University groups that teach robots household work need a machine that one person can steer from a headset, while it records what that person sees and does. It is a wheeled robot with two arms, a camera on a moving neck, a plain gripper on the right arm and a fingered hand on the left. A small firm builds it to order, one research group at a time. The groups will bolt on their own sensors, change tools and do their own repairs.

It works in flats and kitchens, on hard floors, among people, dust and splashes. It must move sideways along a worktop as well as ahead, and stay upright with both hands loaded and stretched out in front. If power fails, the arms must not drop what they hold. It is a premium research tool: dependable work comes before price.

The maker has a machine and sheet-metal shop, plastics printers and a wiring bench. It buys in castings, forgings, extrusions, mouldings, gears, rubber, woodwork, sewing and finishing.

| Target | Value |
|---|---|
| Robots a year | 2 |
| Rigid base, length × width | 700 × 750 mm at most |
| Height, neck folded | 1,900 mm at most |
| Mass | 200 kg at most |
| Load on each arm | 5 kg |
| Working height, 200 mm ahead of the base | 600 to 1,600 mm |
| Gripper opening | 120 mm |
| Pinch with the hand | 1 kg |
| Camera height; load on the neck | up to 1,600 mm; 0.2 kg |
| Travel; ramps | 0.8 m/s; 1:12 |
| Work on one charge | 1 h |
| Arm protection | IP54 |
| Tool face | ISO 9409-1-50-4-M6, with M8 eight-pin socket to IEC 61076-2-104 |
| Emergency stop | ISO 13850 |

# The design

**Reaching from 600 to 1,600 mm**

The middle of the working range is 1,100 mm, so I put the shoulders near it, at 1,064 mm. Upper arm and forearm measure 425 and 392 mm between axes, 817 mm together. At 1,600 mm the wrist is 536 mm above the shoulder and can still go √(817² − 536²) = 617 mm ahead. Short arms on a lift would also cover the range, but would add a moving mass high up. The column stays fixed.

The first arm axis points out and down at 45°. A level axis would put the whole stretched moment on the first joint; at 45° it takes at most 0.71 of it. A vertical axis would take none, but the wrist cannot enter a cylinder of 133 mm radius round that axis, and this would then stand right under the shoulder, where the arm is drawn in.

**What 5 kg asks of the joints**

I estimate the stretched arm's own moment as 8 kg at 0.21 m, 2.9 kg at 0.67 m and 3 kg at 0.82 m, or 60 N m. Load and gripper, 6 kg at 0.535 m, add 31 N m. That makes 91 N m at the shoulder in the working range.

The three large joints of an arm are rated at 110 N m, with a peak of 150. The motor gives 1.5 N m at 10 A, and 1.5 × 101 × 0.75 = 114 N m; at the board's 14 A it is 159 N m. The three wrist joints are smaller, for 14 N m and 28 peak. Large joints there would weigh about 2 kg more each: 3 × 2 × 9.81 × 0.82 = 48 N m at the shoulder, nearly the 5 × 9.81 × 1.15 = 56 N m that the payload itself needs at full reach.

Both sizes use a hat-type strain-wave unit with its own crossed-roller bearing. Its hollow middle lets the 48 V and bus cores run inside the arm. A spring-applied pin catches a six-armed star on the rotor, so from rest the output sags by up to about 60/101 = 0.6° before it holds.

**Keeping kitchen splashes out**

Each joint has lip seals for its grease, a cap on a foam gasket, and a rubber band, 8 or 10 mm wide, over the 0.5 mm gap to the next link. The band also covers the radial screws that join the links.

**Sideways without steering gear**

Two driven wheels and castors cannot move sideways. Four steered wheels can, but need eight motors. Mecanum wheels do it with four, so each wheel gets twelve rollers at 45°. The price is braking on a diagonal, where two wheels coast on their rollers. Each brake holds 0.4 × 15 = 6 N m, so four give 4 × 6 / 0.095 = 252 N straight ahead, but only 178 N at 45°. A 1:12 ramp pulls the loaded robot with 178 × 9.81 / 12 = 146 N.

**Not falling on its face**

The wheelbase is 480 mm. With both arms stretched ahead and 5 kg in each hand, I estimate the centre of mass 128 mm behind the front axle and 540 mm high. The rear wheels lift at 9.81 × 128 / 540 = 2.3 m/s². The brakes give 252 / 178 = 1.42 m/s², and the drivers are to ramp at 0.8 m/s² at most. A wheelbase of 410 mm would leave only 89 mm behind the axle and a limit of 1.6 m/s², hardly more than the brakes give. The heavier wrists that the load asks for, some 4 kg about 0.7 m ahead of the centre of mass, take back 4 × 0.7 / 182 = 0.015 m and raise it by some 12 mm. The limit then is 9.81 × 113 / 552 = 2.0 m/s², which still needs slow ramps but is 1.4 times what the brakes give. Two castors catch a fall: they hang 8 mm off the floor, 71 mm ahead of the front axle, and touch after about 7°. A 25 mm steel plate of some 16 kg lies under the rear axle, the control boxes stand low, and the computer hangs behind the column.

**A frame that groups can bolt to**

Column, keel and rails are slotted aluminium profile on a 45 mm grid, which takes an M8 nut anywhere. A welded frame would be as stiff, but every new sensor would need drilling. Bent 6 mm brackets and a milled 18 mm plate carry each arm. A cloth skirt covers boxes and cables, and opens down the back.

**Seeing round the hands**

The neck has five axes and six smart servos, two of them at its shoulder. Stretched level it needs roughly 0.6 kg × 0.4 m, or 2.4 N m, and 1 N m more for the 0.2 kg load. The pair gives 4.1 N m at half its stall torque, but for minutes only. Links are 20 mm square tubes in printed forks.

**Two ways to hold things**

The gripper must hold without power. One motor turns a cross shaft with a right-hand and a left-hand worm, whose 4.9° helix locks. Sliding jaws would need long guides open to crumbs; cranks and links need only pins. The peak is 0.07 × 44 × 24 × 0.34 = 25 N m for both cranks, or 125 N a pad on 100 mm links. At a friction of 0.5 that holds 125 N, against 49 N for 5 kg.

The hand has six small worm drives, one for each finger and two for the thumb. Each wheel sits on a ring that slips at 1.5 N m, so a knock does not strip teeth.

**Making two a year**

Tools do not pay for 24 joint housings a year, so these are sand-cast in A356 and bored where gear, front bearing and stator sit. Flanges, feet and collars are turned. The chassis, boxes and brackets are laser-cut and bent. The joint covers and most pieces of neck and hand are sintered in PA12, which needs no draft; the hand's precise holes are reamed. Motors, gear units, worms, servos, cameras, battery and rollers are bought.

**Power, cables and stops**

A 36 V, 720 Wh battery slides in from the left onto a blind-mate socket. Converters make 48 V for the arms and 12 V for the neck. Camera leads run outside the arms, so a group can change them. One stop button is on the column's back at 1,040 mm, one on the tub, and a wireless receiver adds a third. They halt the drives, then open the contactor.

**Building and opening it**

The tub is filled first, then come side plates, the deck with its rails, battery and wheels. Keel, column and boxes follow, and then the arms from the foot outward, neck, gripper and hand. All plugs of a joint lie on top of its board, under the cap. A set screw holds the cable tube, so flange and gear come off without breaking a glue line.

**Check against the brief**

- Base: met, 691 × 653 mm over stop button and hub screws, against 700 × 750.
- Height: met, about 1,660 mm with aerials, against 1,900.
- Mass: 145 kg as the first budget, 168 kg with every piece and the ballast counted. Both are under 200 kg; to be weighed.
- Load: shoulder and elbow carry it in the working range. Missed for continuous holding with level jaws. Stretched right out, the shoulder then needs 60 + 6 × 9.81 × 1.15 = 128 N m against 110 rated and 150 peak, and the wrist about 19 N m against 14 rated and 28 peak. Heavy things must hang below the wrist. Its first two joints need a size in between, rated above 19 N m; at some 1 kg more each they bring the shoulder to 128 + 2 × 9.81 × 0.82 = 144 N m, for which a stronger motor and gear must be worked out. The hand cannot hold 5 kg between its fingertips, where four fingers give at most 2 × 0.5 × 4 × 9 = 36 N of the 49; whether it can hang from the bent fingers is to be tested.
- Working height: met. The wrist reaches 617 mm ahead at 1,600 mm and about 670 mm at 600 mm; 535 mm is needed.
- Gripper opening: met, 140 mm against 120.
- Pinch: missed with one finger against the thumb, where 2 × 0.5 × 9 N holds 0.9 kg; two fingers, which 1 kg therefore takes, are to be tested. The thumb stands 4.5 mm beside the index finger's middle and 14.5 mm beside the next one's, so the index finger's 9 N allow 9 × 19 / 14.5 = 12 N in all, or 1.2 kg.
- Camera: met, about 1,760 mm against 1,600; how long the neck holds its load level before the servos overheat is to be tested.
- Travel: met with the arms drawn in, at 1 m/s, which brings 178 × 1² / 2 = 89 J to a sill, where overturning takes over 100; missed with a load at arm's length, which limits it to 0.5 m/s. The wheelbase of 480 mm does not allow 0.8 either: the robot then brings 178 × 0.8² / 2 = 57 J to a sill, and lifting its centre of mass some 29 mm, or 51 J, overturns it; with the heavier wrists 41 J will do. Will the buyer accept 0.5 there? Ramps: met only with the arms drawn in, where the wheels drive with 4 × 18 / 0.095 = 758 N against 146; the buyer is to be asked about this limit too.
- Charge: 720 Wh allows 720 W on average for the hour; to be tested.
- IP54: to be tested, and meant for the arms only. Neck, gripper, hand and the control boxes with their air slots are unsealed, and need covers against splashes.
- Tool face and socket: met, with four M6 threads on a 50 mm circle, a 31.5 mm recess, a 6 mm pin hole and an eight-pin M8 × 1 socket. Stops: to be tested; on the red tub, a yellow disc under the button's collar gives it the yellow ground that the paint does not.
- Power failure: the arms hold, as their brakes slip only at 1.5 × 150 = 225 N m in the large joints and 1.5 × 28 = 42 N m in the small, against 128 and 19. Gripper and hand hold by their worms; whether shaking loosens these is to be tested. The neck has no brakes and sinks: may it, or must it get some?
- Upright: to be tested. Loaded and stretched ahead, the brakes' 1.42 m/s² stays under the 2.3 m/s² that lifts the rear wheels (2.0 with the heavier wrists), but the centre of mass is an estimate; the castors are there to catch a first tip. No castors stand at the rear, so a safety plane in both arm controllers keeps tools within 400 mm behind the column.
- People: not shown. The force with which arms and base can strike someone must be worked out and measured, and speeds set to suit, before release.
- Headset and recording: cameras, headset link and computer are in the model; delay and recording are to be tested.
- Price: not costed.

**Open points**

Not yet in the model that follows:
- the stronger arm joints, without which it is not released;
- the splash covers.

design.py (build123d, millimetres) builds the pieces and their assembly, and ends with product, the parts list, where each made piece names the folder of its shop programs. Part 1 of 5:

FILE: design.py
"""Bimanual mobile teleoperation robot: a mecanum base, two six-axis arms, a five-axis camera neck, a gripper and a hand."""

import math
from collections import defaultdict
from functools import cache
from types import SimpleNamespace as Sizes

from build123d import *


# ---------------------------------------------------------------- screws and fits
PITCH = {2: 0.4, 2.5: 0.45, 3: 0.5, 4: 0.7, 5: 0.8, 6: 1, 8: 1.25}
CLEAR = {2: 2.4, 2.5: 2.9, 3: 3.4, 4: 4.5, 5: 5.5, 6: 6.6, 8: 9}
CAP_HEAD = {2: 3.8, 2.5: 4.5, 3: 5.5, 4: 7, 5: 8.5, 6: 10, 8: 13}
BUTTON_HEAD = {3: (5.7, 1.65), 4: (7.6, 2.2), 5: (9.5, 2.75), 8: (14, 4.4)}
KEY = {2: 1.5, 2.5: 2, 3: 2.5, 4: 3, 5: 4, 6: 5, 8: 6}
NUT = {3: (5.5, 4), 5: (8, 6.2), 8: (13, 9.2)}  # across flats, height
CLINCH = Sizes(d=5, shank=6.4, sunk=0.9, body=8.7, height=2)
SUNK_HEAD = 2.24  # ISO 10642 head, in diameters
SLIP, PRESS, SEAT, BOND = 0.04, 0.03, 0.01, 0.06  # on the diameter: pilots, press fits, bearing seats, glue lines
RETAINED, POTTED = 0.021, 0.4  # round a bearing: retaining compound in an H7 bore, epoxy in a printed one
SPIGOT_PLAY = 0.1  # on the diameter, between the links of an arm and at the gripper
LEAD, RELIEF, EDGE_BREAK = 0.5, 0.3, 0.3  # lead-in chamfer; room at a face that must not bear; chamfer of a cut edge

# ---------------------------------------------------------------- arms
BASE_HEIGHT, UPPER_ARM, FOREARM = 162.5, 425, 392.2
WRIST_OFFSET, WRIST_LENGTH, TOOL_LENGTH, WRIST_HEIGHT = 133.3, 99.7, 99.6, 53.5
ELBOW_DEPTH, ELBOW_PORT, ELBOW_BALL, ELBOW_WALL = 62, 65, 39.5, 5.5
RIM_SLANT, GASKET, GASKET_GAP, JOINT_GAP = 17, 2, 1.4, 0.5
BAND_SQUEEZE = 0.5  # how far a sealing band's end face is pressed back by the housing that turns on it
CAP_BEAD = (0.7, 3)  # how far the rim of a cap stands out, and its height
GEAR_RATIO, SLIP_RING = 101, 0.5  # the brake star slips on a tolerance ring of this height
ARM_POSE = {"right": (-27.5, 46, 75.5, 102.5, 92.5, 217), "left": (11, -44.5, -66, -118.5, -79.5, 179)}
ELBOW_RANGE = 160

# A joint module stands on its output face, z = 0
# core, lead: single cores of the bus and of the motor, across their insulation; rise: where the motor's and the brake's leads pass the board's edge
# passage: width, length between centres and depth of the slot that opens the window into the barrel
# gear: outside and width of a hat-type strain wave unit of size 25 or 14, whose bolt circles are those of the SHF-2SH series
LARGE = Sizes(
    name="Large", radius=58, height=69, port=69, blend=6, rim=111.5, cap=21.4, cap_wall=2.5,
    neck=9, band=2, sleeve=(109.6, 117.6), socket=100, cavity=90, floor=58, window=(60, 47.5), passage=(20, 34, 6), screw=(3, 12), radial=(10, 18),
    gear=(110, 34), hat=3.3, roller=(68, 90), gear_screw=(4, 30), gear_circle=102, gear_count=12,
    spline=(64, 85, 10), spline_screw=(4, 25), spline_circle=77, spline_count=16,
    wall=(39, 51), bearing=(25, 37, 7), inner_ring=28.8, seal=(25, 32, 4), nose_seal=(22, 28, 4), clip=(22.9, 1.2, 3),
    stator=(52, 85), stack=(58, 74), winding=5, drum=42, shaft_bore=19, tube=(13, 17), web=-2.5, hub=30,
    plate=(82, 89), plate_seat=100, room=106, post=(3, 18, 12), post_circle=92.6,
    star=(91, 4, 26), solenoid=(16, 11, 10), ring=(96, 101, 104.5), ring_sizes=(44, 34),
    board=103, board_hole=17, notch=38, bend=12, core=2.7, lead=2, rise=(5.4, 48), torque=(110, 150),
)
SMALL = Sizes(
    name="Small", radius=38.5, height=WRIST_HEIGHT, port=WRIST_LENGTH - WRIST_HEIGHT, blend=4, rim=81, cap=17.9, cap_wall=2,
    neck=7, band=1.5, sleeve=(72.4, 78), socket=66, cavity=58, floor=37.5, window=(42, 32), passage=(16, 18, 4), screw=(2.5, 8), radial=(6, 15),
    gear=(70, 23.5), hat=2.4, roller=(38.5, 53), gear_screw=(3, 25), gear_circle=64, gear_count=8,
    spline=(37, 50, 6), spline_screw=(3, 20), spline_circle=44, spline_count=8,
    wall=(29, 38), bearing=(15, 24, 5), inner_ring=17.9, seal=(15, 21, 3), nose_seal=(13, 19, 3), clip=(13.4, 1, 2.1),
    stator=(30, 50), stack=(42, 55), winding=3, drum=24, shaft_bore=11, tube=(7, 10), web=-2, hub=22,
    plate=(61, 66), plate_seat=66, room=70, post=(2.5, 15, 8), post_circle=58,
    star=(68, 3, 16), solenoid=(11, 8, 7), ring=(71.5, 75, 78.5), ring_sizes=(29, 21),
    board=67, board_hole=10, notch=26, bend=8, core=1.7, lead=1.3, rise=(3.5, 32.5), torque=(14, 28),
)
GEAR_PILOT, TUBE_SCREW, LIP = 3, (3, 6), 0.15  # depth of the circular spline's recess; the cable tube's set screw; how far a seal's lip is stretched
FOREARM_SCREWS = 12  # its small socket takes the large elbow joint's torque
POST_ANGLES, BRAKE_ANGLE, LEAD_ANGLE = (60, 180, 300), 120, 210
BOARD = 1.6
PAIR, BRAKE_CORE, BEND = 1.8, 1.2, 3.2  # the bus's twisted pair and a brake's core across their insulation; the radius of a bend, in diameters
# Side-entry sockets that lie on top of a joint board, each with its plug in it: length, width, height and pitch
CONNECTORS = {"Power connector": (24, 10.2, 5.2, 5), "Pair connector": (7.2, 5.8, 4.3, 1.25), "Bus connector": (17.6, 15.7, 7, 3),
              "Large motor connector": (24, 12.2, 5.2, 3.5), "Small motor connector": (14.3, 9.9, 6.1, 2.5), "Brake connector": (9.6, 5.9, 4.8, 2)}
PIN_HOLE, POWER_PINS = 1.9, {"Power connector": (2, 2.3), "Large motor connector": (3, 2)}  # their poles, and how far these lie from the socket's back
BUS_PEGS = Sizes(hole=3, apart=4.7, inset=5.8)  # the two that hold a Micro-Fit 3.0 socket on its board
GROMMETS = {"Lead grommet": (6, 4.4, 7), "Box grommet": (22, 16, 4), "Deck grommet": (28, 22, 6)}  # hole, bore and length
CAP_ROWS = ((1, 0, 17), (0.985, 0.36, 12.5), (0.945, 0.68, 8), (0.87, 0.9, 4.5), (0.76, 1, 3))  # radius, rise, slant
WRIST_PORT = WRIST_OFFSET - (LARGE.port - ELBOW_DEPTH) - SMALL.height
FOOT = Sizes(d=149, height=BASE_HEIGHT - LARGE.height, rim=8, cone=62, bore=108, circle=132, seat=12, gland=72)
FOOT_DOWEL = Sizes(d=8, depth=9, slot=10)  # one stands in a hole of the foot, the other in a slot
GLAND, ARM_CABLE = (16, 1.5, 8), 10  # thread, pitch and its length; the cable from the control box
TOOL = Sizes(d=75, length=TOOL_LENGTH - SMALL.height, face=63, boss=6.5, circle=50, recess=31.5, pin=6, floor=19, seam=0.5, socket=14)  # ISO 9409-1-50-4-M6
SENSOR = Sizes(d=54, top=-23, bottom=-36, pilot=1, circle=44, count=8, screw=4, pin=(3, 2.5, 12), lead=12)
# A tube's turned end is glued in its collar and pinned across, which clocks the two collars to each other
UPPER_TUBE = Sizes(d=80, wall=4, end=79, rim=12, cone=26, lap=24, length=UPPER_ARM - 2 * LARGE.port - 2 * 2, screws=None, pin=(4, 22, 8))
FORE_TUBE = Sizes(d=62, wall=3, end=61, rim=7, cone=20, lap=19, length=FOREARM - ELBOW_PORT - SMALL.port - 2 * 1, screws=FOREARM_SCREWS, pin=(3, 10, 4.5))

# ---------------------------------------------------------------- base
BASE_LENGTH, WHEEL = 670, 190
WHEELBASE, TRACK = BASE_LENGTH - WHEEL, 566
ROLLER = Sizes(count=12, d=27, length=62, slant=45, play=0.5, axle=(5, 80), sleeve=(8, 1.4), bore=8.2)
STAR = Sizes(t=4, tab=18, rim=7, leg=11, tip=10, gullet=5, pilot=34, circle=48)  # rim: round a roller's axle; tip: a point's width there; gullet: the radius under a tab
HUB = Sizes(d=62, bore=20, key=6, keyway=12.8, nose=6)  # DIN 6885 key
CHASSIS = Sizes(width=458, length=662, floor=50, waist=160, top=220, flat=570, t=4, side=8)
HATCH = Sizes(width=184, low=86, high=182, lap=(14, 6), t=2, screws=(99, 36))  # the battery leaves by the left side
SIDE_SCREWS = {"tub": ((40, 66), (120, 66)), "deck": ((115, 202), (155, 202), (225, 202), (145, 176))}  # y to either side, z
SIDE_FLANGES = {"tub": (145, 32), "deck": (238, 52)}  # half length, depth
TRIM = Sizes(top=195, bottom=120, height=31, t=2)
GEARMOTOR = Sizes(d=80, length=200, pilot=50, circle=65, shoulder=25, brake=(66, 40))
# Bought units under the skirt: length, width and height; each has a mounting ear at either end
UNITS = {"Battery socket": (60, 30, 40), "Wheel driver": (70, 45, 22), "Power switch unit": (150, 44, 95),
         "Computer": (200, 70, 190), "Converter": (150, 60, 45), "Arm supply": (200, 105, 62), "Arm controller": (200, 150, 70)}
EAR, FUSE_COVER = (18, 3), (100, 40, 10, 60)  # length and thickness; width, height, how far it stands out, and its middle above the unit's foot
BATTERY = Sizes(length=300, width=170, height=90, low=HATCH.low + 1, groove=8, screws=60, plug=(30, 16, 10))
SLIDE = Sizes(t=2, width=120, foot=85, ends=(-105, 215), screws=((-80, 190), 73))
BALLAST = Sizes(width=450, ends=(140, 330), t=25, screws=(195, (165, 305)))  # under the rear axle, against the arms' weight
CASTOR = Sizes(d=35, width=27, height=42, plate=(64, 24), t=3, holes=50, axle=8, at=(120, -311))  # under the nose, 8 mm off the floor
BOX = Sizes(length=450, depth=234, height=380, t=1.2, lip=22, inner=58)

# ---------------------------------------------------------------- torso
GRID = 45  # slotted profile with M8 slot nuts
SLOT = ((4.1, 0), (4.1, 4), (10, 4), (10, 7), (4.5, 13))
RAIL, RAILS, KEEL = 590, (-100, 220), (-130, 250)
RAIL_TOP = CHASSIS.top + GRID
KEEL_TOP = RAIL_TOP + 2 * GRID
SHOULDER_TOP = 1310
BRACE = Sizes(t=6, length=200, height=240, screws=((-75, 22.5), (75, 22.5), (-22.5, 70), (22.5, 70), (-22.5, 210), (22.5, 210)))
KEEL_CLAMP = (88, 40, 8)
BRACKET = Sizes(t=6, bend=9, depth=180, height=225, flange=42, screws=(30, 195))
ARM_PLATE = Sizes(length=220, t=18, out=176, down=131, screws=(86, 62))
ARM_SLOPE = 45
CAP_PLATE, NECK_DECK = (140, 90, 8), ((-135, 165), 170, 6)
DECK_TOP = SHOULDER_TOP + CAP_PLATE[2] + NECK_DECK[2]
TORSO_CAMERA = 1000
COMPUTER_HEIGHT = 500  # it hangs behind the column, against the arms' weight
STOP_BOX = Sizes(z=1040, side=60, depth=54, wall=3, ear=6, lead=5.5)  # at hand height on the column's back, as ISO 13850 asks
CLIP = Sizes(z=1035, reach=33, width=26, height=30, foot=6)
# Skirt: height, half width, front, back, fullness in front and behind, depth of the folds
SKIRT = ((250, 356, -362, 335, 5, 9, 9), (400, 346, -345, 335, 4.4, 9, 9), (540, 334, -318, 333, 3.6, 9, 8), (660, 314, -286, 322, 3, 9, 7))
BODICE = (SKIRT[-1], (740, 270, -258, 286, 2.6, 5, 8), (815, 204, -222, 220, 2.4, 3.2, 8), (890, 154, -166, 146, 2.5, 2.6, 6), (965, 124, -82, 82, 3, 3, 0))
APRON = ((45, 392, -392, 335, 6, 9, 12), (150, 370, -375, 335, 5.4, 9, 10), SKIRT[0])
APRON_EDGE, CLOTH, FOLDS, WAIST = -240, 1, 13, (170, 112, 10)

# ---------------------------------------------------------------- neck
SERVO = Sizes(length=46.5, width=28.5, depth=34, nose=11.25, horn=20.5, span=40.4, circle=16, screw=28)
NECK = Sizes(d=100, base=62, table=67, upper=200, offset=50, fore=200, tube=20, socket=26, bridge=34, wall=3.5, pair=21, roll=61)
NECK_BEARING = (60, 78, 10)
NECK_POSE = (0, -111, 94, 9, 0)
NECK_RANGES = ((-180, 180), (-111, 113), (-108, 94), (-123, 100), (-180, 180))
HEAD = Sizes(d=44, width=76, centre=(-4, 24), chin=62, camera=24)
AERIALS = ((13, 168, -6), (-8, 80, -1))  # place, length, lean
BAR_CAMERA, WRIST_CAMERA = (72, 23, 24), (42, 42, 23)

# ---------------------------------------------------------------- gripper: z from the tool flange, the jaws open along x
WORM = Sizes(module=1.25, d=14.5, tip=16.8, ends=(-6, 5.5, 11), hub=11.4, pin=(2.5, 12, 8.2), teeth=24, width=12, shaft=8, z=49)
WHEEL_AXIS = WORM.z + (WORM.d + WORM.module * WORM.teeth) / 2
GRIP = Sizes(d=75, coupling=11, bracket=15, base=39, floor=4, wall=2.5, shelf=58.5, top=99, half=43, width=30, slot=20.4, circle=58, crank=(27, WHEEL_AXIS), inner=(11, WHEEL_AXIS + 10),
             link=100, elbow=(25, 22), bar=12, cheek=4, carrier=8, pin=4, open=42.5, shut=-2, pose=39, pad=8.3)  # shut, each pad is squeezed by 0.8
GRIP_EYE = Sizes(radius=77, angle=30, z=70, tilt=18)  # the camera's face: beside the fingers' plane, and turned toward the pads
GRIP_GUIDE = Sizes(radius=64, angle=200, width=18, hole=7)
SPUR = Sizes(module=0.8, teeth=28, width=4, hub=(15, 5.5), x=10, screw=(4, 4))
FIN = Sizes(root=26, length=103, back=22.5, width=22, wall=2.2, ribs=11, pitch=7, seat=(-7, 25.5), tang=(-3, 22), pins=((1.5, 22.5), (17, 30)))
GRIP_SHEET = 2  # the rubber on the fins and on the hand's palm
GRIP_MOTOR = Sizes(d=22, length=32 + 19 + 4, face=5, pilot=10, circle=17, shaft=6, out=14.5, lug=3, lead=(9, -9, -42))  # gearhead, flat motor and encoder
GRIP_DRIVER = Sizes(x=(-12, 20), y=(15.5, 21.5), z=(17, 33))  # on the wall beside the motor

# ---------------------------------------------------------------- hand: z from the tool flange, the palm faces +x, the thumb lies at -y
PALM = ((62, -20, 20, -21, 21, 18), (80, -20, 23, -35, 28, 16), (105, -20, 22, -41, 39, 13), (130, -19, 20, -42, 42, 10), (163, -17, 13, -41, 41, 8))  # z, x, y, corner
KNUCKLES = ((-28.5, 160, 18), (-9.5, 163, 20), (9.5, 160, 22), (28.5, 155, 22))  # y, z, flexion
FINGER = Sizes(x=4.5, width=17, ground=8.55, ground_angle=28, root=12.5, bone=37.1, lever=8.8, link=37, preset=10, range=(-10, 95), hub=4.8, skin=17)
TIP_ROWS = ((7, 0.8, 14.5, 16, 4), (20, 0.5, 14, 16, 6), (34, 2, 12.5, 15, 5.8), (42, 3.5, 9.5, 12, 4.5), (46, 4.5, 4, 6, 1.9))  # z, x, thickness, width, corner
THUMB = Sizes(axis=(18, -24), z=85, arm=25, seam=50, skin=58, peg=(-1.5, 5, 8, 9), swing=8, flex=20, swings=(0, 90), flexes=(15, 80))
THUMB_ROWS = ((7.5, -7.5, 22, 19, 6), (25, -7.5, 24, 22, 9), (49, -7, 22, 20, 8.5), (61, -3, 17, 18, 7.5), (68, 0.5, 11, 14, 5), (72, 2, 5, 7, 2.3))
SKIN, PALM_GRIP = 1.5, Sizes(x=21.3, z=119, slope=4.6, length=30, width=54)  # the rubber's wall on the tips; the rubber on the palm
HAND_MOTOR, THRUST_SLEEVE, TIP_BUSH = (10, 36), (2.04, 8.5, 4), (2.04, 5, 3)  # a worm runs between the sleeve and the bush
FINGER_WORM = Sizes(module=0.6, teeth=24, width=5, d=7, length=10, y=0.6, play=0.1)  # 8.2 over its thread
KNUCKLE = Sizes(width=9, t=2.4, hub=7, bore=2.55, pins=(15, 21.5), length=25, slip=1.5)  # the wheel slips on its hub at this torque, N m
HAND_BOARD = Sizes(width=34, length=36, x=-11, z=90.5, holes=((0, -13), (0, 13)))
PALM_SPLIT, PALM_SCREWS = 1, {(2.2, 9.5): ((4, -14, 68), (4, 14, 68)), (2.9, 25): ((18, -18.4, 122), (18, 19.6, 122))}  # where their heads lie
ADAPTER = Sizes(d=75, skirt=26, cone=46, wrist=43, length=62, spigot=32, floor=47, clock=20)
HAND_EYE = Sizes(radius=64, angle=104, z=38, tilt=12)


# ================================================================ sketches and features that many pieces share
DOWN = (Align.CENTER, Align.CENTER, Align.MAX)
UP = (Align.CENTER, Align.CENTER, Align.MIN)


def sin(degrees):
    return math.sin(math.radians(degrees))


def cos(degrees):
    return math.cos(math.radians(degrees))


def turn(point, degrees):
    """A point of the plane, turned about the origin."""
    return point[0] * cos(degrees) - point[1] * sin(degrees), point[0] * sin(degrees) + point[1] * cos(degrees)


def frame(origin, x, z):
    return Location(Plane(origin, x_dir=x, z_dir=z))


def facing(origin, z):
    return Location(Plane(origin, z_dir=z))


def around(circle, z, angles, flip=False):
    """Places on a bolt circle; angles may be a count."""
    angles = [(k + 0.5) * 360 / angles for k in range(angles)] if isinstance(angles, int) else angles
    return [Pos(*turn((circle / 2, 0), a), z) * Rot(180 * flip, 0, 0) for a in angles]


def lift(spots, height):
    return [spot * Pos(0, 0, height) for spot in spots]


def radial(radius, z, count, first):
    """Places on a cylinder that look outward."""
    return [Rot(0, 0, first + k * 360 / count) * Pos(radius, 0, z) * Rot(0, 90, 0) for k in range(count)]


def half_section(*corners, plane=Plane.XZ):
    """Corners (diameter, z) or (diameter, z, chamfer) of a turned shape."""
    points, spots = [], [Vector(c[0] / 2, c[1]) for c in corners]
    for k, (corner, spot) in enumerate(zip(corners, spots)):
        near = (spots[k - 1], spots[(k + 1) % len(spots)])
        points += [spot + (n - spot).normalized() * corner[2] for n in near] if len(corner) > 2 else [spot]
    return outline(plane, *[(p.X, p.Y) for p in points])


def outline(plane, *corners, radius=0):
    with BuildSketch(plane) as sketch:
        with BuildLine():
            Polyline(*corners, close=True)
        make_face()
        if radius:
            fillet(sketch.vertices(), radius)
    return sketch.sketch


def rounded(plane, width, height, radius, at=(0, 0)):
    with BuildSketch(plane) as sketch:
        with Locations(at):
            RectangleRounded(width, height, radius)
    return sketch.sketch


def bar(plane, width, *eyes):
    """A link with round ends through its eyes."""
    with BuildSketch(plane) as sketch:
        for a, b in zip(eyes, eyes[1:]):
            with Locations(((a[0] + b[0]) / 2, (a[1] + b[1]) / 2)):
                SlotCenterToCenter(math.dist(a, b), width, rotation=math.degrees(math.atan2(b[1] - a[1], b[0] - a[0])))
    return sketch.sketch


def strip(plane, t, *corners, radius=None):
    """The section of bent sheet along a middle line; the usual inside radius is one thickness."""
    spots = [Vector(*c) for c in corners]
    ways = [(b - a).normalized() for a, b in zip(spots, spots[1:])]
    with BuildSketch(plane) as sketch:
        with BuildLine():
            ends = []
            for side in (t / 2, -t / 2):
                last = first = spots[0] + Vector(-ways[0].Y, ways[0].X) * side
                for corner, a, b in zip(spots[1:], ways, ways[1:]):
                    reach = ((radius or t) + t / 2) * math.tan(math.radians(a.get_angle(b)) / 2)
                    start, end = corner - a * reach + Vector(-a.Y, a.X) * side, corner + b * reach + Vector(-b.Y, b.X) * side
                    if (start - last).length > 1e-6:
                        Line(last, start)
                    TangentArc(start, end, tangent=a)
                    last = end
                ends.append((first, spots[-1] + Vector(-ways[-1].Y, ways[-1].X) * side))
                Line(last, ends[-1][1])
            for a, b in zip(*ends):
                Line(a, b)
        make_face()
    return sketch.sketch


def block(x, y, z, mode=Mode.ADD):
    """A box between three pairs of coordinates."""
    with Locations((sum(x) / 2, sum(y) / 2, sum(z) / 2)):
        Box(abs(x[1] - x[0]), abs(y[1] - y[0]), abs(z[1] - z[0]), mode=mode)


def boss(places, d, height):
    with Locations(*places):
        Cylinder(d / 2, height, align=UP)


def drill(places, d, depth):
    with Locations(*places):
        Cylinder(d / 2, depth, align=DOWN, mode=Mode.SUBTRACT)


def tap(places, d, depth):
    """A blind thread and the tap drill's run-on below it."""
    drill(places, d, depth)
    drill(places, d - PITCH[d], depth + 2 * PITCH[d])


def sink(places, d, depth, below=0):
    """A clearance hole with a countersink whose head lies so far below the face."""
    top = SUNK_HEAD * d / 2 + below + 0.2
    drill(places, CLEAR[d], depth)
    with Locations(*[p * Pos(0, 0, 0.2) for p in places]):
        Cone(CLEAR[d] / 2, top, top - CLEAR[d] / 2, align=DOWN, mode=Mode.SUBTRACT)


def threads(places, d, depth):
    """The tapped holes of a bought unit, for its entry in the list of pieces."""
    return [{"male": False, "d": d, "pitch": PITCH[d], "from": list(p.position), "to": list((p * Pos(0, 0, -depth)).position)} for p in places]


# ================================================================ standard parts
def socket_key(size, top, depth):
    with BuildSketch(Plane.XY.offset(top)) as sketch:
        RegularPolygon(size / 2, 6, major_radius=False)
    extrude(sketch.sketch, -depth, mode=Mode.SUBTRACT)


def make_cap_screw(d, length):
    with BuildPart() as part:
        revolve(half_section((0, -length), (d, -length, 0.12 * d), (d, 0), (CAP_HEAD[d], 0), (CAP_HEAD[d], d, 0.1 * d), (0, d)), Axis.Z)
        socket_key(KEY[d], d, 0.55 * d)
    return part.part


def make_button_screw(d, length):
    head, height = BUTTON_HEAD[d]
    with BuildPart() as part:
        revolve(half_section((0, -length), (d, -length, 0.12 * d), (d, 0), (head, 0), (head, 0.15 * height), (0.8 * head, 0.65 * height), (0.5 * head, height), (0, height)), Axis.Z)
        socket_key(0.62 * d, height, 0.6 * height)
    return part.part


def make_sunk_screw(d, length):
    with BuildPart() as part:
        revolve(half_section((0, -length), (d, -length, 0.1 * d), (d, -(SUNK_HEAD - 1) * d / 2), (SUNK_HEAD * d, 0), (0, 0)), Axis.Z)
        socket_key(0.62 * d, 0, 0.45 * d)
    return part.part


def make_tapping_screw(d, length):
    with BuildPart() as part:
        revolve(half_section((0, -length), (0.2 * d, -length), (d, 0.8 * d - length), (d, 0), (1.9 * d, 0), (1.9 * d, 0.48 * d), (1.25 * d, 0.83 * d), (0, 0.83 * d)), Axis.Z)
        with Locations(Pos(0, 0, 0.83 * d), Pos(0, 0, 0.83 * d) * Rot(0, 0, 90)):
            Box(d, 0.25 * d, 0.4 * d, align=DOWN, mode=Mode.SUBTRACT)
    return part.part


def make_set_screw(d, length):
    with BuildPart() as part:
        revolve(half_section((0, -length), (d, -length, 0.12 * d), (d, 0), (0, 0)), Axis.Z)
        socket_key(d / 2, 0, 0.4 * length)
    return part.part


def make_nut(d):
    flats, height = NUT[d]
    with BuildPart() as part:
        with BuildSketch():
            RegularPolygon(flats / 2, 6, major_radius=False)
        extrude(amount=0.75 * height)
        boss([Pos()], 0.92 * flats, height)
        drill([Pos(0, 0, height)], d, height)
    return part.part


def make_clinch_nut():
    c = CLINCH
    with BuildPart() as part:
        revolve(half_section((c.d, -c.sunk), (c.shank, -c.sunk), (c.shank, 0), (c.body, 0), (c.body, c.height), (c.d, c.height)), Axis.Z)
    return part.part


def make_pin(d, length):
    with BuildPart() as part:
        revolve(half_section((0, 0), (d, 0, 0.1 * d), (d, length, 0.1 * d), (0, length)), Axis.Z)
    return part.part


def make_ring(bore, outside, width):
    """A plain ring or washer."""
    with BuildPart() as part:
        revolve(half_section((bore, 0), (outside, 0), (outside, width), (bore, width)), Axis.Z)
    return part.part


def make_inner_ring(bore, outside, width, race):
    return make_ring(bore, race, width)


def make_outer_ring(bore, outside, width, race):
    """With the balls or rollers and the seals, which fill the room to the inner ring."""
    lip = race + 0.45 * (outside - race)
    with BuildPart() as part:
        revolve(half_section((lip, 0), (outside, 0), (outside, width), (lip, width), (lip, width - 0.3), (race + 0.05, width - 0.3), (race + 0.05, 0.3), (lip, 0.3)), Axis.Z)
    return part.part


def make_gland():
    d, _, length = GLAND
    with BuildPart() as part:
        with BuildSketch():
            RegularPolygon(9.5, 6, major_radius=False, rotation=30)
        extrude(amount=4)
        revolve(half_section((0, -length), (d, -length), (d, 6), (21, 6), (21, 17), (19, 20), (15, 22), (0, 22)), Axis.Z)
        drill([Pos(0, 0, 22)], ARM_CABLE, 22 + length)
    return part.part


def make_lip_seal(d, outside, width):
    """A shaft seal, open toward the grease at +z."""
    with BuildPart() as part:
        revolve(half_section((d + 1.2, 0), (outside + 0.1, 0, 0.3), (outside + 0.1, width), (outside - 1.6, width), (outside - 1.6, 0.9), (d + 2.6, 0.9),
                             (d + 1.2, width - 0.3), (d - 2 * LIP, width - 0.8)), Axis.Z)
    return part.part


def make_circlip(groove, t, width):
    """DIN 471, as it sits in its groove."""
    eyes = around(groove + width, t, (160, 200))
    with BuildPart() as part:
        boss([Pos()], groove + 2 * width, t)
        drill([Pos(0, 0, t)], groove, t)
        block((-groove, 0), (-0.4 * width, 0.4 * width), (0, t), Mode.SUBTRACT)
        drill(eyes, width / 2, t)
    return part.part


# ================================================================ arm: castings, tubes and covers
def port_mouth(j, port):
    return frame((port, 0, j.height), (0, 0, 1), (1, 0, 0))


def rim_plane(j, rise=0, slant=RIM_SLANT):
    return Plane((0, 0, j.rim + rise), x_dir=(cos(slant), 0, sin(slant)), z_dir=(-sin(slant), 0, cos(slant)))


def slanted_circle(j, radius, rise=0, slant=RIM_SLANT):
    with BuildSketch(rim_plane(j, rise, slant)) as sketch:
        Ellipse(radius / cos(slant), radius)
    return sketch.sketch


def socket_screws(j, mouth=Pos(), count=None):
    return [mouth * p for p in radial(j.radius - j.band, -j.neck / 2, count or j.radial[0], j.radial[1])]


def cut_socket(j, mouth, count=None):
    """What takes a spigot: a neck for the sealing band, a bore with a shoulder, and radial countersinks."""
    plane, axis, neck = Plane(mouth * Location(Plane.XZ)), Axis(mouth), 2 * (j.radius - j.band)
    revolve(half_section((neck, -j.neck), (neck + 30, -j.neck), (neck + 30, 30), (0, 30), (0, -j.neck), (j.socket, -j.neck), (j.socket, -LEAD), (j.socket + 2 * LEAD, 0), (neck, 0), plane=plane), axis, mode=Mode.SUBTRACT)
    sink(socket_screws(j, mouth, count), j.screw[0], j.radius - j.socket / 2, below=0.15)


def tap_spigot(j, count=None):
    drill(radial(j.socket / 2, -j.neck / 2, count or j.radial[0], j.radial[1]), j.screw[0], j.neck)


def spigot(j, short=0):
    """The corners of a spigot, from its bore outward. One that seats on its shoulder ends short of the socket's floor."""
    bore = 2 * (j.radius - j.band - j.screw[1]) - 1
    return (bore, short - j.neck), (j.socket - SPIGOT_PLAY, short - j.neck, LEAD), (j.socket - SPIGOT_PLAY, 0)


@cache
def housing_body(radius, height, port, blend):
    """The barrel and its side port as cast, longer than they finish."""
    with BuildPart() as part:
        with Locations(Pos(0, 0, -30) * Rot(0, 0, 180)):
            Cylinder(radius, 2 * height + 60, align=UP)
        boss([frame((0, 0, height), (0, 0, -1), (1, 0, 0))], 2 * radius - 1.6, port + 12)
        fillet([e for e in part.edges() if e.geom_type not in (GeomType.LINE, GeomType.CIRCLE)], blend)
    return part.part


def rear_bearing(j):
    return j.plate[0] - 2


def housing_bores(j):
    """Corners of the room inside the barrel, from the output face to the cap."""
    gear, seal, stator, ball = j.gear[0] + SLIP, j.seal[1], j.stator[1] + BOND, j.bearing[1] + RETAINED
    return [(gear + 2 * LEAD, JOINT_GAP), (gear, JOINT_GAP + LEAD), (gear, j.wall[0]), (seal + 2 * LEAD, j.wall[0]), (seal, j.wall[0] + LEAD),
            (seal, j.wall[1] - j.bearing[2]), (ball, j.wall[1] - j.bearing[2]), (ball, j.wall[1] - LEAD), (ball + 2 * LEAD, j.wall[1]),
            (j.stator[1] - 3, j.wall[1]), (j.stator[1] - 3, j.stack[0]), (stator, j.stack[0]), (stator, j.plate[0] - LEAD), (stator + 2 * LEAD, j.plate[0]),
            (j.plate_seat, j.plate[0]), (j.plate_seat, j.plate[1]), (j.room, j.plate[1]), (j.room, 2 * j.rim)]


def window_rise(j):
    """The cables' window lies high in the side port, clear of the gear."""
    return (j.cavity - j.window[0]) / 2 - 1


def passage_rise(j):
    """From the side port's axis to the middle of the passage, whose floor is level with the bearing plate's seat."""
    return j.plate[0] + j.passage[0] / 2 - j.height


def gear_thread(j):
    return j.gear_screw[1] - j.gear[1] + j.spline[2] + 1


def make_housing(j, port):
    (width, length, depth), level = j.passage, j.height + passage_rise(j)
    with BuildPart() as part:
        add(housing_body(j.radius, j.height, port, j.blend))
        split(bisect_by=Plane.XY.offset(JOINT_GAP), keep=Keep.TOP)
        split(bisect_by=rim_plane(j), keep=Keep.BOTTOM)
        revolve(half_section((0, JOINT_GAP), *housing_bores(j), (0, 2 * j.rim)), Axis.Z, mode=Mode.SUBTRACT)
        cut_socket(j, port_mouth(j, port))
        drill([port_mouth(j, port)], j.cavity, port - j.floor)
        drill([port_mouth(j, port) * Pos(window_rise(j), 0, 0)], j.window[0], port - j.window[1])  # breaks into the room under the cap
        extrude(bar(Plane.YZ.offset(j.window[1]), width, (-length / 2, level), (length / 2, level)), -depth, mode=Mode.SUBTRACT)  # leaves blunt edges beside the cables
        tap(around(j.gear_circle, j.wall[0], j.gear_count, flip=True), j.gear_screw[0], gear_thread(j))
        tap(around(j.post_circle, j.plate[0], POST_ANGLES), j.post[0], 7)
    return part.part


def elbow_section(wall):
    """Half of the elbow's bell: a cone that runs into a ball round the forearm's axis."""
    ball, top = ELBOW_BALL - wall, LARGE.radius - wall
    with BuildSketch(Plane.XZ) as sketch:
        with BuildLine():
            Polyline((0, -ELBOW_DEPTH - ball), (0, 0), (top, 0), (top, -LARGE.neck - 3))
            flank = Spline((top, -LARGE.neck - 3), (ball * cos(30), -ELBOW_DEPTH - ball * sin(30)), tangents=((0, -1), (-sin(30), -cos(30))))
            TangentArc(flank @ 1, (0, -ELBOW_DEPTH - ball), tangent=flank % 1)
        make_face()
    return sketch.sketch


ELBOW_MOUTH = frame((ELBOW_PORT, 0, -ELBOW_DEPTH), (0, 0, 1), (1, 0, 0))


@cache
def elbow_body():
    with BuildPart() as part:
        revolve(elbow_section(0).rotate(Axis.Z, 180), Axis.Z)
        boss([ELBOW_MOUTH * Pos(0, 0, -ELBOW_PORT)], 2 * SMALL.radius - 1.6, ELBOW_PORT + 12)
        fillet([e for e in part.edges() if e.geom_type not in (GeomType.LINE, GeomType.CIRCLE) and e.center().X > 0], 2.5)
    return part.part


@cache
def elbow_room():
    with BuildPart() as part:
        revolve(elbow_section(ELBOW_WALL).rotate(Axis.Z, 180), Axis.Z)
        split(bisect_by=Plane.XY.offset(-LARGE.neck - 6), keep=Keep.BOTTOM)
        fillet(part.faces().sort_by(Axis.Z)[-1].edges(), 3)
    return part.part


def make_elbow():
    with BuildPart() as part:
        add(elbow_body())
        add(elbow_room(), mode=Mode.SUBTRACT)
        cut_socket(LARGE, Pos())
        cut_socket(SMALL, ELBOW_MOUTH, FOREARM_SCREWS)
        drill([Pos()], LARGE.cavity, LARGE.neck + 8)
        drill([ELBOW_MOUTH], SMALL.cavity, ELBOW_PORT - 5)
    return part.part


FOOT_GLAND = Rot(0, 0, 270) * Pos(LARGE.radius, 0, FOOT.gland) * Rot(0, 90, 0)


def make_foot():
    with BuildPart() as part:
        revolve(half_section((FOOT.bore, 0, 1), (FOOT.d, 0, 1), (FOOT.d, FOOT.rim), (2 * LARGE.radius, FOOT.cone), (2 * LARGE.radius, FOOT.height), (LARGE.cavity, FOOT.height),
                             (LARGE.cavity, FOOT.height - 13), (LARGE.socket, FOOT.height - 13), (LARGE.socket, FOOT.cone), (FOOT.bore, FOOT.cone - 12)), Axis.Z)
        cut_socket(LARGE, Pos(0, 0, FOOT.height))
        drill(around(FOOT.circle, FOOT.cone, 4), 15, FOOT.cone - FOOT.seat)
        drill(around(FOOT.circle, FOOT.seat, 4), 8.5, FOOT.seat)
        drill(around(FOOT.circle, 0, (0,), flip=True), FOOT_DOWEL.d, FOOT_DOWEL.depth)
        with BuildSketch():
            with Locations((-FOOT.circle / 2, 0)):
                SlotOverall(FOOT_DOWEL.slot, FOOT_DOWEL.d + SLIP)
        extrude(amount=FOOT_DOWEL.depth, mode=Mode.SUBTRACT)
        drill([FOOT_GLAND], GLAND[0], 12)
    return part.part


SOCKET_THREAD, SPOT_FACE = (8, 1, 9), (11, 0.6)  # M8 x 1 of IEC 61076-2-104, and its length; across and deep
TOOL_SOCKET = Pos(0, SPOT_FACE[1] - TOOL.d / 2, -TOOL.socket) * Rot(90, 0, 0)
FLANGE_BACK = SENSOR.bottom + SENSOR.pilot
SENSOR_TOP_HOLES = around(SENSOR.circle, SENSOR.top, [k * 360 / SENSOR.count for k in range(SENSOR.count)])
SENSOR_BOTTOM_HOLES = around(SENSOR.circle, SENSOR.bottom, SENSOR.count, flip=True)
SENSOR_SEAT = 5.5  # from the sensor to the heads of the flange's screws


def make_sensor_housing():
    """It carries the sensor's fixed face, and hangs over the flange without touching it."""
    rim, skirt, seat = FLANGE_BACK + TOOL.seam, TOOL.d - 8, SENSOR.d + SLIP
    with BuildPart() as part:
        revolve(half_section((SMALL.cavity, 0), (TOOL.d, 0), (TOOL.d, rim, LEAD), (skirt, rim), (skirt, SENSOR.top - SENSOR.pilot), (seat, SENSOR.top - SENSOR.pilot, 0.3), (seat, SENSOR.top),
                             (SENSOR.lead, SENSOR.top), (SENSOR.lead, -TOOL.floor), (SMALL.cavity, -TOOL.floor)), Axis.Z)
        cut_socket(SMALL, Pos())
        drill(lift(SENSOR_TOP_HOLES, -TOOL.floor - SENSOR.top), CLEAR[SENSOR.screw], -TOOL.floor - SENSOR.top)
        drill([Pos(SENSOR.pin[2], 0, -TOOL.floor)], SENSOR.pin[0], -TOOL.floor - SENSOR.top)
        drill(lift([TOOL_SOCKET], SPOT_FACE[1]), *SPOT_FACE)
        drill([TOOL_SOCKET], SOCKET_THREAD[0], 11)
    return part.part


def make_tool_flange():
    """It is held by the sensor alone, so the tool's whole load is measured."""
    face, seat = -TOOL.length, SENSOR.d + SLIP
    with BuildPart() as part:
        revolve(half_section((0, SENSOR.bottom), (seat, SENSOR.bottom), (seat, FLANGE_BACK, 0.3), (TOOL.d, FLANGE_BACK, LEAD), (TOOL.d, face + TOOL.boss, 1.5), (TOOL.face, face + TOOL.boss), (TOOL.face, face, LEAD),
                             (TOOL.recess, face, LEAD), (TOOL.recess, face + 6), (0, face + 6)), Axis.Z)
        drill(around(TOOL.circle, face, 4, flip=True), 6, FLANGE_BACK - face)
        drill(around(TOOL.circle, face, (90,), flip=True), TOOL.pin, 7)
        drill(lift(SENSOR_BOTTOM_HOLES, SENSOR_SEAT), CLEAR[SENSOR.screw], SENSOR_SEAT)
        drill(lift(SENSOR_BOTTOM_HOLES, SENSOR.bottom - face), CAP_HEAD[SENSOR.screw] + 1, SENSOR.bottom - face - SENSOR_SEAT)
        drill([Pos(SENSOR.pin[2], 0, SENSOR.bottom)], SENSOR.pin[0], SENSOR.bottom - face - 6)
    return part.part


def make_force_sensor():
    """A dowel in each face clocks it."""
    d, out, x = SENSOR.pin
    with BuildPart() as part:
        revolve(half_section((0, SENSOR.bottom), (SENSOR.d, SENSOR.bottom, 0.3), (SENSOR.d, SENSOR.top, 0.3), (0, SENSOR.top)), Axis.Z)
        boss([Pos(x, 0, SENSOR.bottom - out)], d - SEAT, SENSOR.top - SENSOR.bottom + 2 * out)
        drill(SENSOR_TOP_HOLES + SENSOR_BOTTOM_HOLES, SENSOR.screw, 7.5)
    return part.part


def make_tool_socket():
    d, _, length = SOCKET_THREAD
    with BuildPart() as part:
        revolve(half_section((4, -length), (d, -length), (d, 0), (10, 0), (10, 2.5, 0.5), (4, 2.5)), Axis.Z)
    return part.part


def tube_pins(tube, radius, z=0):
    """Places of the pins that go through collar and tube; z is that of the collar's face."""
    return radial(radius, z + tube.pin[2], 4, 45)


def make_collar(j, tube):
    floor, bore = tube.cone - tube.lap, tube.d - 2 * tube.wall
    with BuildPart() as part:
        revolve(half_section(*spigot(j, RELIEF), (2 * j.radius, 0), (2 * j.radius, tube.rim), (tube.d + 4, tube.cone), (tube.end, tube.cone, LEAD), (tube.end, floor),
                             (bore - 2, floor), (bore - 2, 0), (spigot(j)[0][0], 0)), Axis.Z)
        tap_spigot(j, tube.screws)
        drill(tube_pins(tube, j.radius), tube.pin[0] - PRESS, j.radius - bore / 2)
    return part.part


def make_arm_tube(tube):
    bore, end, lap, floor = tube.d - 2 * tube.wall, tube.end - BOND, tube.lap + 0.3, tube.cone - tube.lap
    with BuildPart() as part:
        revolve(half_section((bore, 0), (end, 0, LEAD), (end, lap), (tube.d, lap), (tube.d, tube.length - lap), (end, tube.length - lap), (end, tube.length, LEAD), (bore, tube.length)), Axis.Z)
        drill(tube_pins(tube, tube.d / 2, -floor) + tube_pins(tube, tube.d / 2, tube.length + floor - 2 * tube.pin[2]), tube.pin[0], 2 * tube.wall)
    return part.part


LEAD_CLIP = Sizes(length=20, width=7, height=6, eye=3)


def make_lead_clip():
    c = LEAD_CLIP
    with BuildPart() as part:
        extrude(rounded(Plane.YZ, c.width, c.height, 1, (0, c.height / 2)), c.length / 2, both=True)
        drill([facing((c.length / 2, 0, c.eye), (1, 0, 0))], 3.6, c.length)
        block((-c.length / 2, c.length / 2), (-1.3, 1.3), (c.eye, c.height), Mode.SUBTRACT)
    return part.part


def band_width(j):
    return j.neck + JOINT_GAP + BAND_SQUEEZE


def make_band(j):
    """Its bore is 2 % smaller than the neck that it is stretched over. It spans the joint's gap, and its end face seals on the next link, in silicone grease."""
    return make_ring(*j.sleeve, band_width(j))


def board_height(j):
    return j.plate[1] + j.post[1]


def cap_seat(j):
    return board_height(j) + BOARD + j.post[2]


CAP_LIFT = GASKET_GAP / cos(RIM_SLANT)


def cap_body(j, wall=0):
    rows = [(j.radius * r - wall, CAP_LIFT + (j.cap - wall) * rise - (0.2 if wall and not rise else 0), slant) for r, rise, slant in CAP_ROWS]
    with BuildPart() as part:
        loft([slanted_circle(j, *row) for row in rows])
    return part.part


def make_cap(j):
    d, seats = j.post[0], around(j.post_circle, cap_seat(j), POST_ANGLES)
    with BuildPart() as room:
        add(cap_body(j, j.cap_wall))
        with Locations(*seats):
            Cylinder(CAP_HEAD[d] / 2 + 2, j.cap, align=UP, mode=Mode.SUBTRACT)
    with BuildPart() as part:
        add(cap_body(j))
        extrude(slanted_circle(j, j.radius + CAP_BEAD[0], CAP_LIFT), CAP_BEAD[1])
        add(room.part, mode=Mode.SUBTRACT)
        drill([p * Pos(0, 0, 30) for p in seats], CLEAR[d], 30)
        drill([p * Pos(0, 0, 30) for p in seats], CAP_HEAD[d] + 1, 27)
    return part.part


def make_gasket(j):
    with BuildPart() as part:
        with BuildSketch():
            Ellipse(j.radius / cos(RIM_SLANT), j.radius)
            Ellipse(j.room / 2 / cos(RIM_SLANT), j.room / 2, mode=Mode.SUBTRACT)
        extrude(amount=GASKET)
    return part.part


# ================================================================ arm: the inside of a joint
def spline_face(j):
    return j.wall[0] - j.gear[1]


def roller_face(j):
    return spline_face(j) + j.spline[2]


def seal_floor(j):
    """Where the seal on the rotor shaft's nose stands, and the cable tube's shoulder."""
    return spline_face(j) - 2 - j.nose_seal[2]


def tube_seat(j):
    return j.tube[1] - 1


def tube_screw(j, radius):
    """A place on the line of the set screw that holds the cable tube."""
    return facing((radius, 0, (j.web - j.neck) / 2), (1, 0, 0))


def make_output_flange(j):
    """Its recess centres the circular spline; the gear's screws go in from below."""
    face, pilot, seal, bore = spline_face(j), j.spline[1] + RETAINED, j.nose_seal[1], spigot(j)[0][0]
    with BuildPart() as part:
        revolve(half_section(*spigot(j), (j.spline[1] + 7, 0), (j.spline[1] + 7, face + GEAR_PILOT), (pilot, face + GEAR_PILOT, LEAD), (pilot, face), (seal + 6, face), (seal + 6, face - 2),
                             (seal, face - 2, 0.3), (seal, seal_floor(j)), (tube_seat(j), seal_floor(j), 0.3), (tube_seat(j), -j.neck), (j.hub, -j.neck), (j.hub, j.web), (bore, j.web)), Axis.Z)
        tap_spigot(j)
        drill(around(j.spline_circle, face, j.spline_count), CLEAR[j.spline_screw[0]], face - j.web)
        drill([tube_screw(j, j.socket / 2)], CLEAR[TUBE_SCREW[0]], j.neck)  # for the set screw and its key
        drill([tube_screw(j, j.hub / 2)], TUBE_SCREW[0], j.hub / 2)
    return part.part


def make_circular_spline(j):
    """The bought gear unit is drawn round, and without its fine teeth and the O-rings in its two faces"""
    bore, outside, width = j.spline
    with BuildPart() as part:
        revolve(half_section((bore, spline_face(j)), (outside, spline_face(j), 0.3), (outside, roller_face(j)), (bore, roller_face(j))), Axis.Z)
        drill(around(j.spline_circle, roller_face(j), j.spline_count), CLEAR[j.spline_screw[0]], width)
    return part.part


def roller_threads(j):
    return around(j.spline_circle, roller_face(j), j.spline_count, flip=True), j.spline_screw[0], 8.5


def make_roller_inner_ring(j):
    (bore, race), low, high = j.roller, roller_face(j), j.wall[0] - j.hat - 0.5
    with BuildPart() as part:
        revolve(half_section((bore, low), (race, low), (race, high), (bore, high)), Axis.Z)
        drill(*roller_threads(j))
    return part.part


def make_roller_outer_ring(j):
    """With the rollers and the oil seal, which fill the room to the inner ring."""
    race, low, high = j.roller[1], roller_face(j), j.wall[0] - j.hat
    with BuildPart() as part:
        revolve(half_section((race + 0.05, low + 0.3), (race + 4, low + 0.3), (race + 4, low), (j.gear[0], low), (j.gear[0], high), (race + 0.05, high)), Axis.Z)
        drill(around(j.gear_circle, high, j.gear_count), CLEAR[j.gear_screw[0]], high - low)
    return part.part


def make_flexspline(j):
    """A hat: the toothed tube, a thin brim that is free to flex, and the rim that is clamped on top of the bearing's outer ring."""
    tube, mouth, back, rim = j.spline[0] - 0.4, spline_face(j) + 0.5, j.wall[0], j.roller[1] + 2
    brim = back - j.hat / 2
    with BuildPart() as part:
        revolve(half_section((tube - 1, mouth), (tube, mouth), (tube, brim - 0.5), (rim, brim - 0.5), (rim, back - j.hat), (j.gear[0], back - j.hat), (j.gear[0], back, 0.3), (rim, back),
                             (rim, brim), (tube - 1, brim)), Axis.Z)
        drill(around(j.gear_circle, back, j.gear_count), CLEAR[j.gear_screw[0]], j.hat)
    return part.part


def cam_seat(j):
    return j.bearing[0] - 1


def cam_flat(j):
    """From the axis to the flat that drives the wave generator."""
    return j.nose_seal[0] / 2 + 0.1


def cam_face(j):
    return spline_face(j) + 1


def make_wave_generator(j):
    outside, low, high = j.spline[0] - 1.6, cam_face(j), roller_face(j)
    with BuildPart() as part:
        revolve(half_section((cam_seat(j), low), (outside, low, LEAD), (outside, high, LEAD), (0.75 * outside, high), (0.75 * outside, high - 2), (cam_seat(j) + 5, high - 2), (cam_seat(j) + 5, high), (cam_seat(j), high)), Axis.Z)
        block((cam_flat(j) + SLIP / 2, cam_seat(j) / 2 + 0.5), (-cam_seat(j) / 4, cam_seat(j) / 4), (low, high))
    return part.part


def ring_seat(j):
    return j.bearing[0] - 1.5


def clip_groove(j):
    """Where the circlip's groove starts and ends."""
    return cam_face(j) - j.clip[1] - 0.1, cam_face(j)

def shaft_nose(j):
    """Where the land of the front seal starts and ends."""
    return seal_floor(j) + 1, spline_face(j) - 1.5


def make_rotor_shaft(j):
    journal, collar, cam, nose = j.bearing[0] + SEAT, j.bearing[0] + 3, cam_seat(j) - SLIP, j.nose_seal[0]
    (end, step), (low, high), top = shaft_nose(j), clip_groove(j), roller_face(j)
    with BuildPart() as part:
        revolve(half_section((j.shaft_bore, end), (nose, end, LEAD), (nose, step), (cam, step, 0.3), (cam, low), (j.clip[0], low), (j.clip[0], high), (cam, high), (cam, top),
                             (j.bearing[0] - 0.2, top), (j.bearing[0] - 0.2, j.wall[0] - 2), (journal, j.wall[0] - 1), (journal, j.wall[1]), (collar, j.wall[1]),
                             (collar, j.stack[0] - 2), (j.drum + 3, j.stack[0] - 2), (j.drum + 3, j.stack[0]), (j.drum - BOND, j.stack[0]), (j.drum - BOND, j.stack[1], LEAD), (collar, j.stack[1]),
                             (collar, rear_bearing(j)), (journal, rear_bearing(j)), (journal, j.star[0], 0.2), (cam_seat(j), j.star[0]), (cam_seat(j), j.ring[0]),
                             (ring_seat(j) - BOND, j.ring[0]), (ring_seat(j) - BOND, j.ring[1], 0.3), (j.shaft_bore, j.ring[1])), Axis.Z)
        block((cam_flat(j), cam), (-cam, cam), (step, top), Mode.SUBTRACT)
    return part.part


def make_cable_tube(j):
    """It slides in from the cap's side, so the flange and the gear come off without it."""
    (bore, outside), end = j.tube, tube_seat(j) - SLIP
    with BuildPart() as part:
        revolve(half_section((bore, -j.neck), (end, -j.neck, 0.3), (end, seal_floor(j)), (outside, seal_floor(j)), (outside, j.ring[1] + 0.5),
                             (tube_seat(j) - BOND, j.ring[1] + 0.5), (tube_seat(j) - BOND, j.ring[2], 0.3), (bore, j.ring[2])), Axis.Z)
    return part.part


def make_stator(j):
    (bore, outside), (low, high) = j.stator, j.stack
    with BuildPart() as part:
        revolve(half_section((bore, low), (bore + 3, low), (bore + 3, low - j.winding, 1.5), (outside - 5, low - j.winding, 1.5), (outside - 5, low), (outside, low), (outside, high),
                             (outside - 5, high), (outside - 5, high + j.winding, 1.5), (bore + 3, high + j.winding, 1.5), (bore + 3, high), (bore, high)), Axis.Z)
    return part.part


def make_rotor(j):
    return make_ring(j.drum, j.stator[0] - 1, j.stack[1] - j.stack[0])


def brake_place(j):
    """The solenoid's inner end, on the bearing plate; x points away from the shaft."""
    return Rot(0, 0, BRAKE_ANGLE) * Pos(j.star[2] + 4, 0, j.plate[1])


def brake_screw(j):
    return brake_place(j) * Pos(j.solenoid[0] - 3.5, 0, j.plate[0] - j.plate[1]) * Rot(180, 0, 0)


def motor_lead(j):
    return around(sum(j.stator) / 2, j.plate[1], (LEAD_ANGLE,))[0]


def make_grommet(hole, bore, length):
    """A rubber bush, 3 % larger than its hole, under a thin flange."""
    with BuildPart() as part:
        revolve(half_section((bore, -length), (1.03 * hole, -length, 0.3), (1.03 * hole, 0), (1.25 * hole, 0), (1.25 * hole, 1), (bore, 1)), Axis.Z)
    return part.part


def make_bearing_plate(j):
    (low, high), seat, hub, ball = j.plate, rear_bearing(j), j.bearing[1] + 5, j.bearing[1] + RETAINED
    floor = seat + j.bearing[2] + 0.3  # the front bearing alone locates the shaft
    with BuildPart() as part:
        revolve(half_section((ball, seat, LEAD), (hub, seat), (hub, low), (j.plate_seat - SLIP, low, LEAD), (j.plate_seat - SLIP, high, LEAD), (j.seal[1], high),
                             (j.seal[1], floor), (ball, floor)), Axis.Z)
        drill(around(j.post_circle, high, POST_ANGLES), CLEAR[j.post[0]], high - low)
        drill([motor_lead(j)], GROMMETS["Lead grommet"][0], high - low)
        drill([brake_place(j) * Pos(2.5, 0, 0)], 2, high - low)
        sink([brake_screw(j)], 2, high - low)
    return part.part


def star_bore(j):
    return cam_seat(j) + 2 * SLIP_RING


def make_slip_ring(j):
    """A split band of spring steel; its squeezed waves are drawn as a plain ring"""
    return make_ring(cam_seat(j) - 2 * PRESS, star_bore(j) + 2 * PRESS, j.star[1])


def make_brake_star(j):
    _, t, tip = j.star
    with BuildPart() as part:
        with BuildSketch() as sketch:
            Circle(star_bore(j) / 2 + 3.5)
            for angle in (0, 60, 120):
                Rectangle(2 * tip, 1.5 * t, rotation=angle)
            fillet(sketch.vertices(), 0.8)
            Circle(star_bore(j) / 2, mode=Mode.SUBTRACT)
        extrude(amount=t)
    return part.part


def solenoid_hole(j):
    return [Pos(j.solenoid[0] - 3.5, 0, 0) * Rot(180, 0, 0)]


def make_solenoid(j):
    """Drawn under power: without it, the pin springs 3 mm in between the star's arms."""
    length, width, height = j.solenoid
    with BuildPart() as part:
        block((0, length), (-width / 2, width / 2), (0, height))
        boss([facing((0, 0, j.star[0] - j.plate[1] + j.star[1] / 2), (-1, 0, 0))], 3, 3)
        boss([Pos(2.5, 0, -2)], 1.9, 2)
        drill(solenoid_hole(j), 2, 4.5)
    return part.part


def make_motor_ring(j):
    (low, middle, high), (outside, inside) = j.ring, j.ring_sizes
    with BuildPart() as part:
        revolve(half_section((ring_seat(j), low), (outside, low), (outside, high), (inside + 2, high), (inside + 2, middle - 0.5), (ring_seat(j), middle - 0.5)), Axis.Z)
    return part.part


def make_output_ring(j):
    return make_ring(tube_seat(j), j.ring_sizes[1], j.ring[2] - j.ring[1] - 0.5)


def post_stud(j, upper):
    return 6 if upper else j.plate[1] - j.plate[0] + 6


def make_post(j, upper):
    """A hexagon standoff with a stud below and a thread above."""
    d, length = j.post[0], j.post[2 if upper else 1]
    with BuildPart() as part:
        with BuildSketch():
            RegularPolygon(0.85 * d, 6, major_radius=False)
        extrude(amount=length)
        boss([Pos(0, 0, -post_stud(j, upper))], d, post_stud(j, upper))
        drill([Pos(0, 0, length)], d, 6)
    return part.part


def connectors(j):
    """By its use, each connector of a joint board and the place on the board where its cores leave it, along x."""
    top, (x, y) = board_height(j) + BOARD, j.rise
    rim = Pos(x, y - BEND * j.lead, top) * Rot(0, 0, 90)
    found = {}
    for use, end in (("shaft", -j.bend), ("port", j.notch - 1)):
        found[use] = "Power connector" if j is LARGE else "Bus connector", Pos(end, 0, top)
        if j is LARGE:
            found[f"{use} pair"] = "Pair connector", Pos(end - 16, 11.5, top)
    return {**found, "motor": (f"{j.name} motor connector", Rot(0, 0, 180) * rim), "brake": ("Brake connector", rim)}


def make_connector(name):
    """Socket and keyed plug are drawn as one block, without their pins"""
    length, width, height, _ = CONNECTORS[name]
    with BuildPart() as part:
        block((-length, 0), (-width / 2, width / 2), (0, height))
        chamfer(part.edges().filter_by(Axis.X).group_by(Axis.Z)[-1], 0.5)
    return part.part


def make_joint_board(j):
    with BuildPart() as part:
        with BuildSketch():
            Circle(j.board / 2)
            split(bisect_by=Plane.YZ.offset(j.notch), keep=Keep.BOTTOM)  # the cables pass this flat
            Circle(j.board_hole / 2, mode=Mode.SUBTRACT)
            for side, use in ((-1, "motor"), (1, "brake")):  # their leads rise through these notches
                with Locations((side * j.rise[0], side * (j.rise[1] + 5 - 1.7 * j.lead))):
                    RectangleRounded(CONNECTORS[connectors(j)[use][0]][1], 10, 1, mode=Mode.SUBTRACT)
        extrude(amount=BOARD)
        drill(around(j.post_circle, BOARD, POST_ANGLES), j.post[0] + 0.2, BOARD)
        for piece, spot in connectors(j).values():
            if piece in POWER_PINS:
                (length, _, _, pitch), (poles, inset) = CONNECTORS[piece], POWER_PINS[piece]
                drill([spot * Pos(inset - length, (k - (poles - 1) / 2) * pitch, -board_height(j)) for k in range(poles)], PIN_HOLE, BOARD)
            if piece == "Bus connector":
                drill([spot * Pos(BUS_PEGS.inset - CONNECTORS[piece][0], side * BUS_PEGS.apart / 2, -board_height(j)) for side in (-1, 1)], BUS_PEGS.hole, BOARD)
    return part.part


# ================================================================ base
ROLLER_CIRCLE = (WHEEL - ROLLER.d) / 2
TAB = ROLLER.length / 2 + ROLLER.play + STAR.t / 2  # from a roller's middle to the middle of its tab
TAB_CORNER = ((TAB - STAR.leg - 2) * sin(ROLLER.slant), (TAB + STAR.leg + 2) * cos(ROLLER.slant))
HUB_HALF = TAB_CORNER[1] - STAR.t / 2
SIDE = CHASSIS.width / 2
SHAFT_SHOULDER = TRACK / 2 - HUB_HALF - HUB.nose - SIDE


def roller_place(hand, k):
    return Rot(0, 0, k * 360 / ROLLER.count) * Pos(ROLLER_CIRCLE, 0, 0) * Rot(-hand * ROLLER.slant, 0, 0)


def make_roller():
    half = ROLLER.length / 2
    end = math.sqrt((WHEEL / 2) ** 2 - (half * sin(ROLLER.slant)) ** 2) - ROLLER_CIRCLE - 0.1
    bore = ROLLER.bore / 2
    with BuildPart() as part:
        with BuildSketch(Plane.XZ):
            with BuildLine():
                Polyline((end, -half), (bore, -half), (bore, half), (end, half))
                ThreePointArc((end, half), (ROLLER.d / 2, 0), (end, -half))
            make_face()
        revolve(axis=Axis.Z)
    return part.part


def make_roller_sleeve():
    """The axle screw clamps both tabs against it, and the roller runs on it"""
    d, wall = ROLLER.sleeve
    return make_ring(d - 2 * wall, d, 2 * TAB - STAR.t)
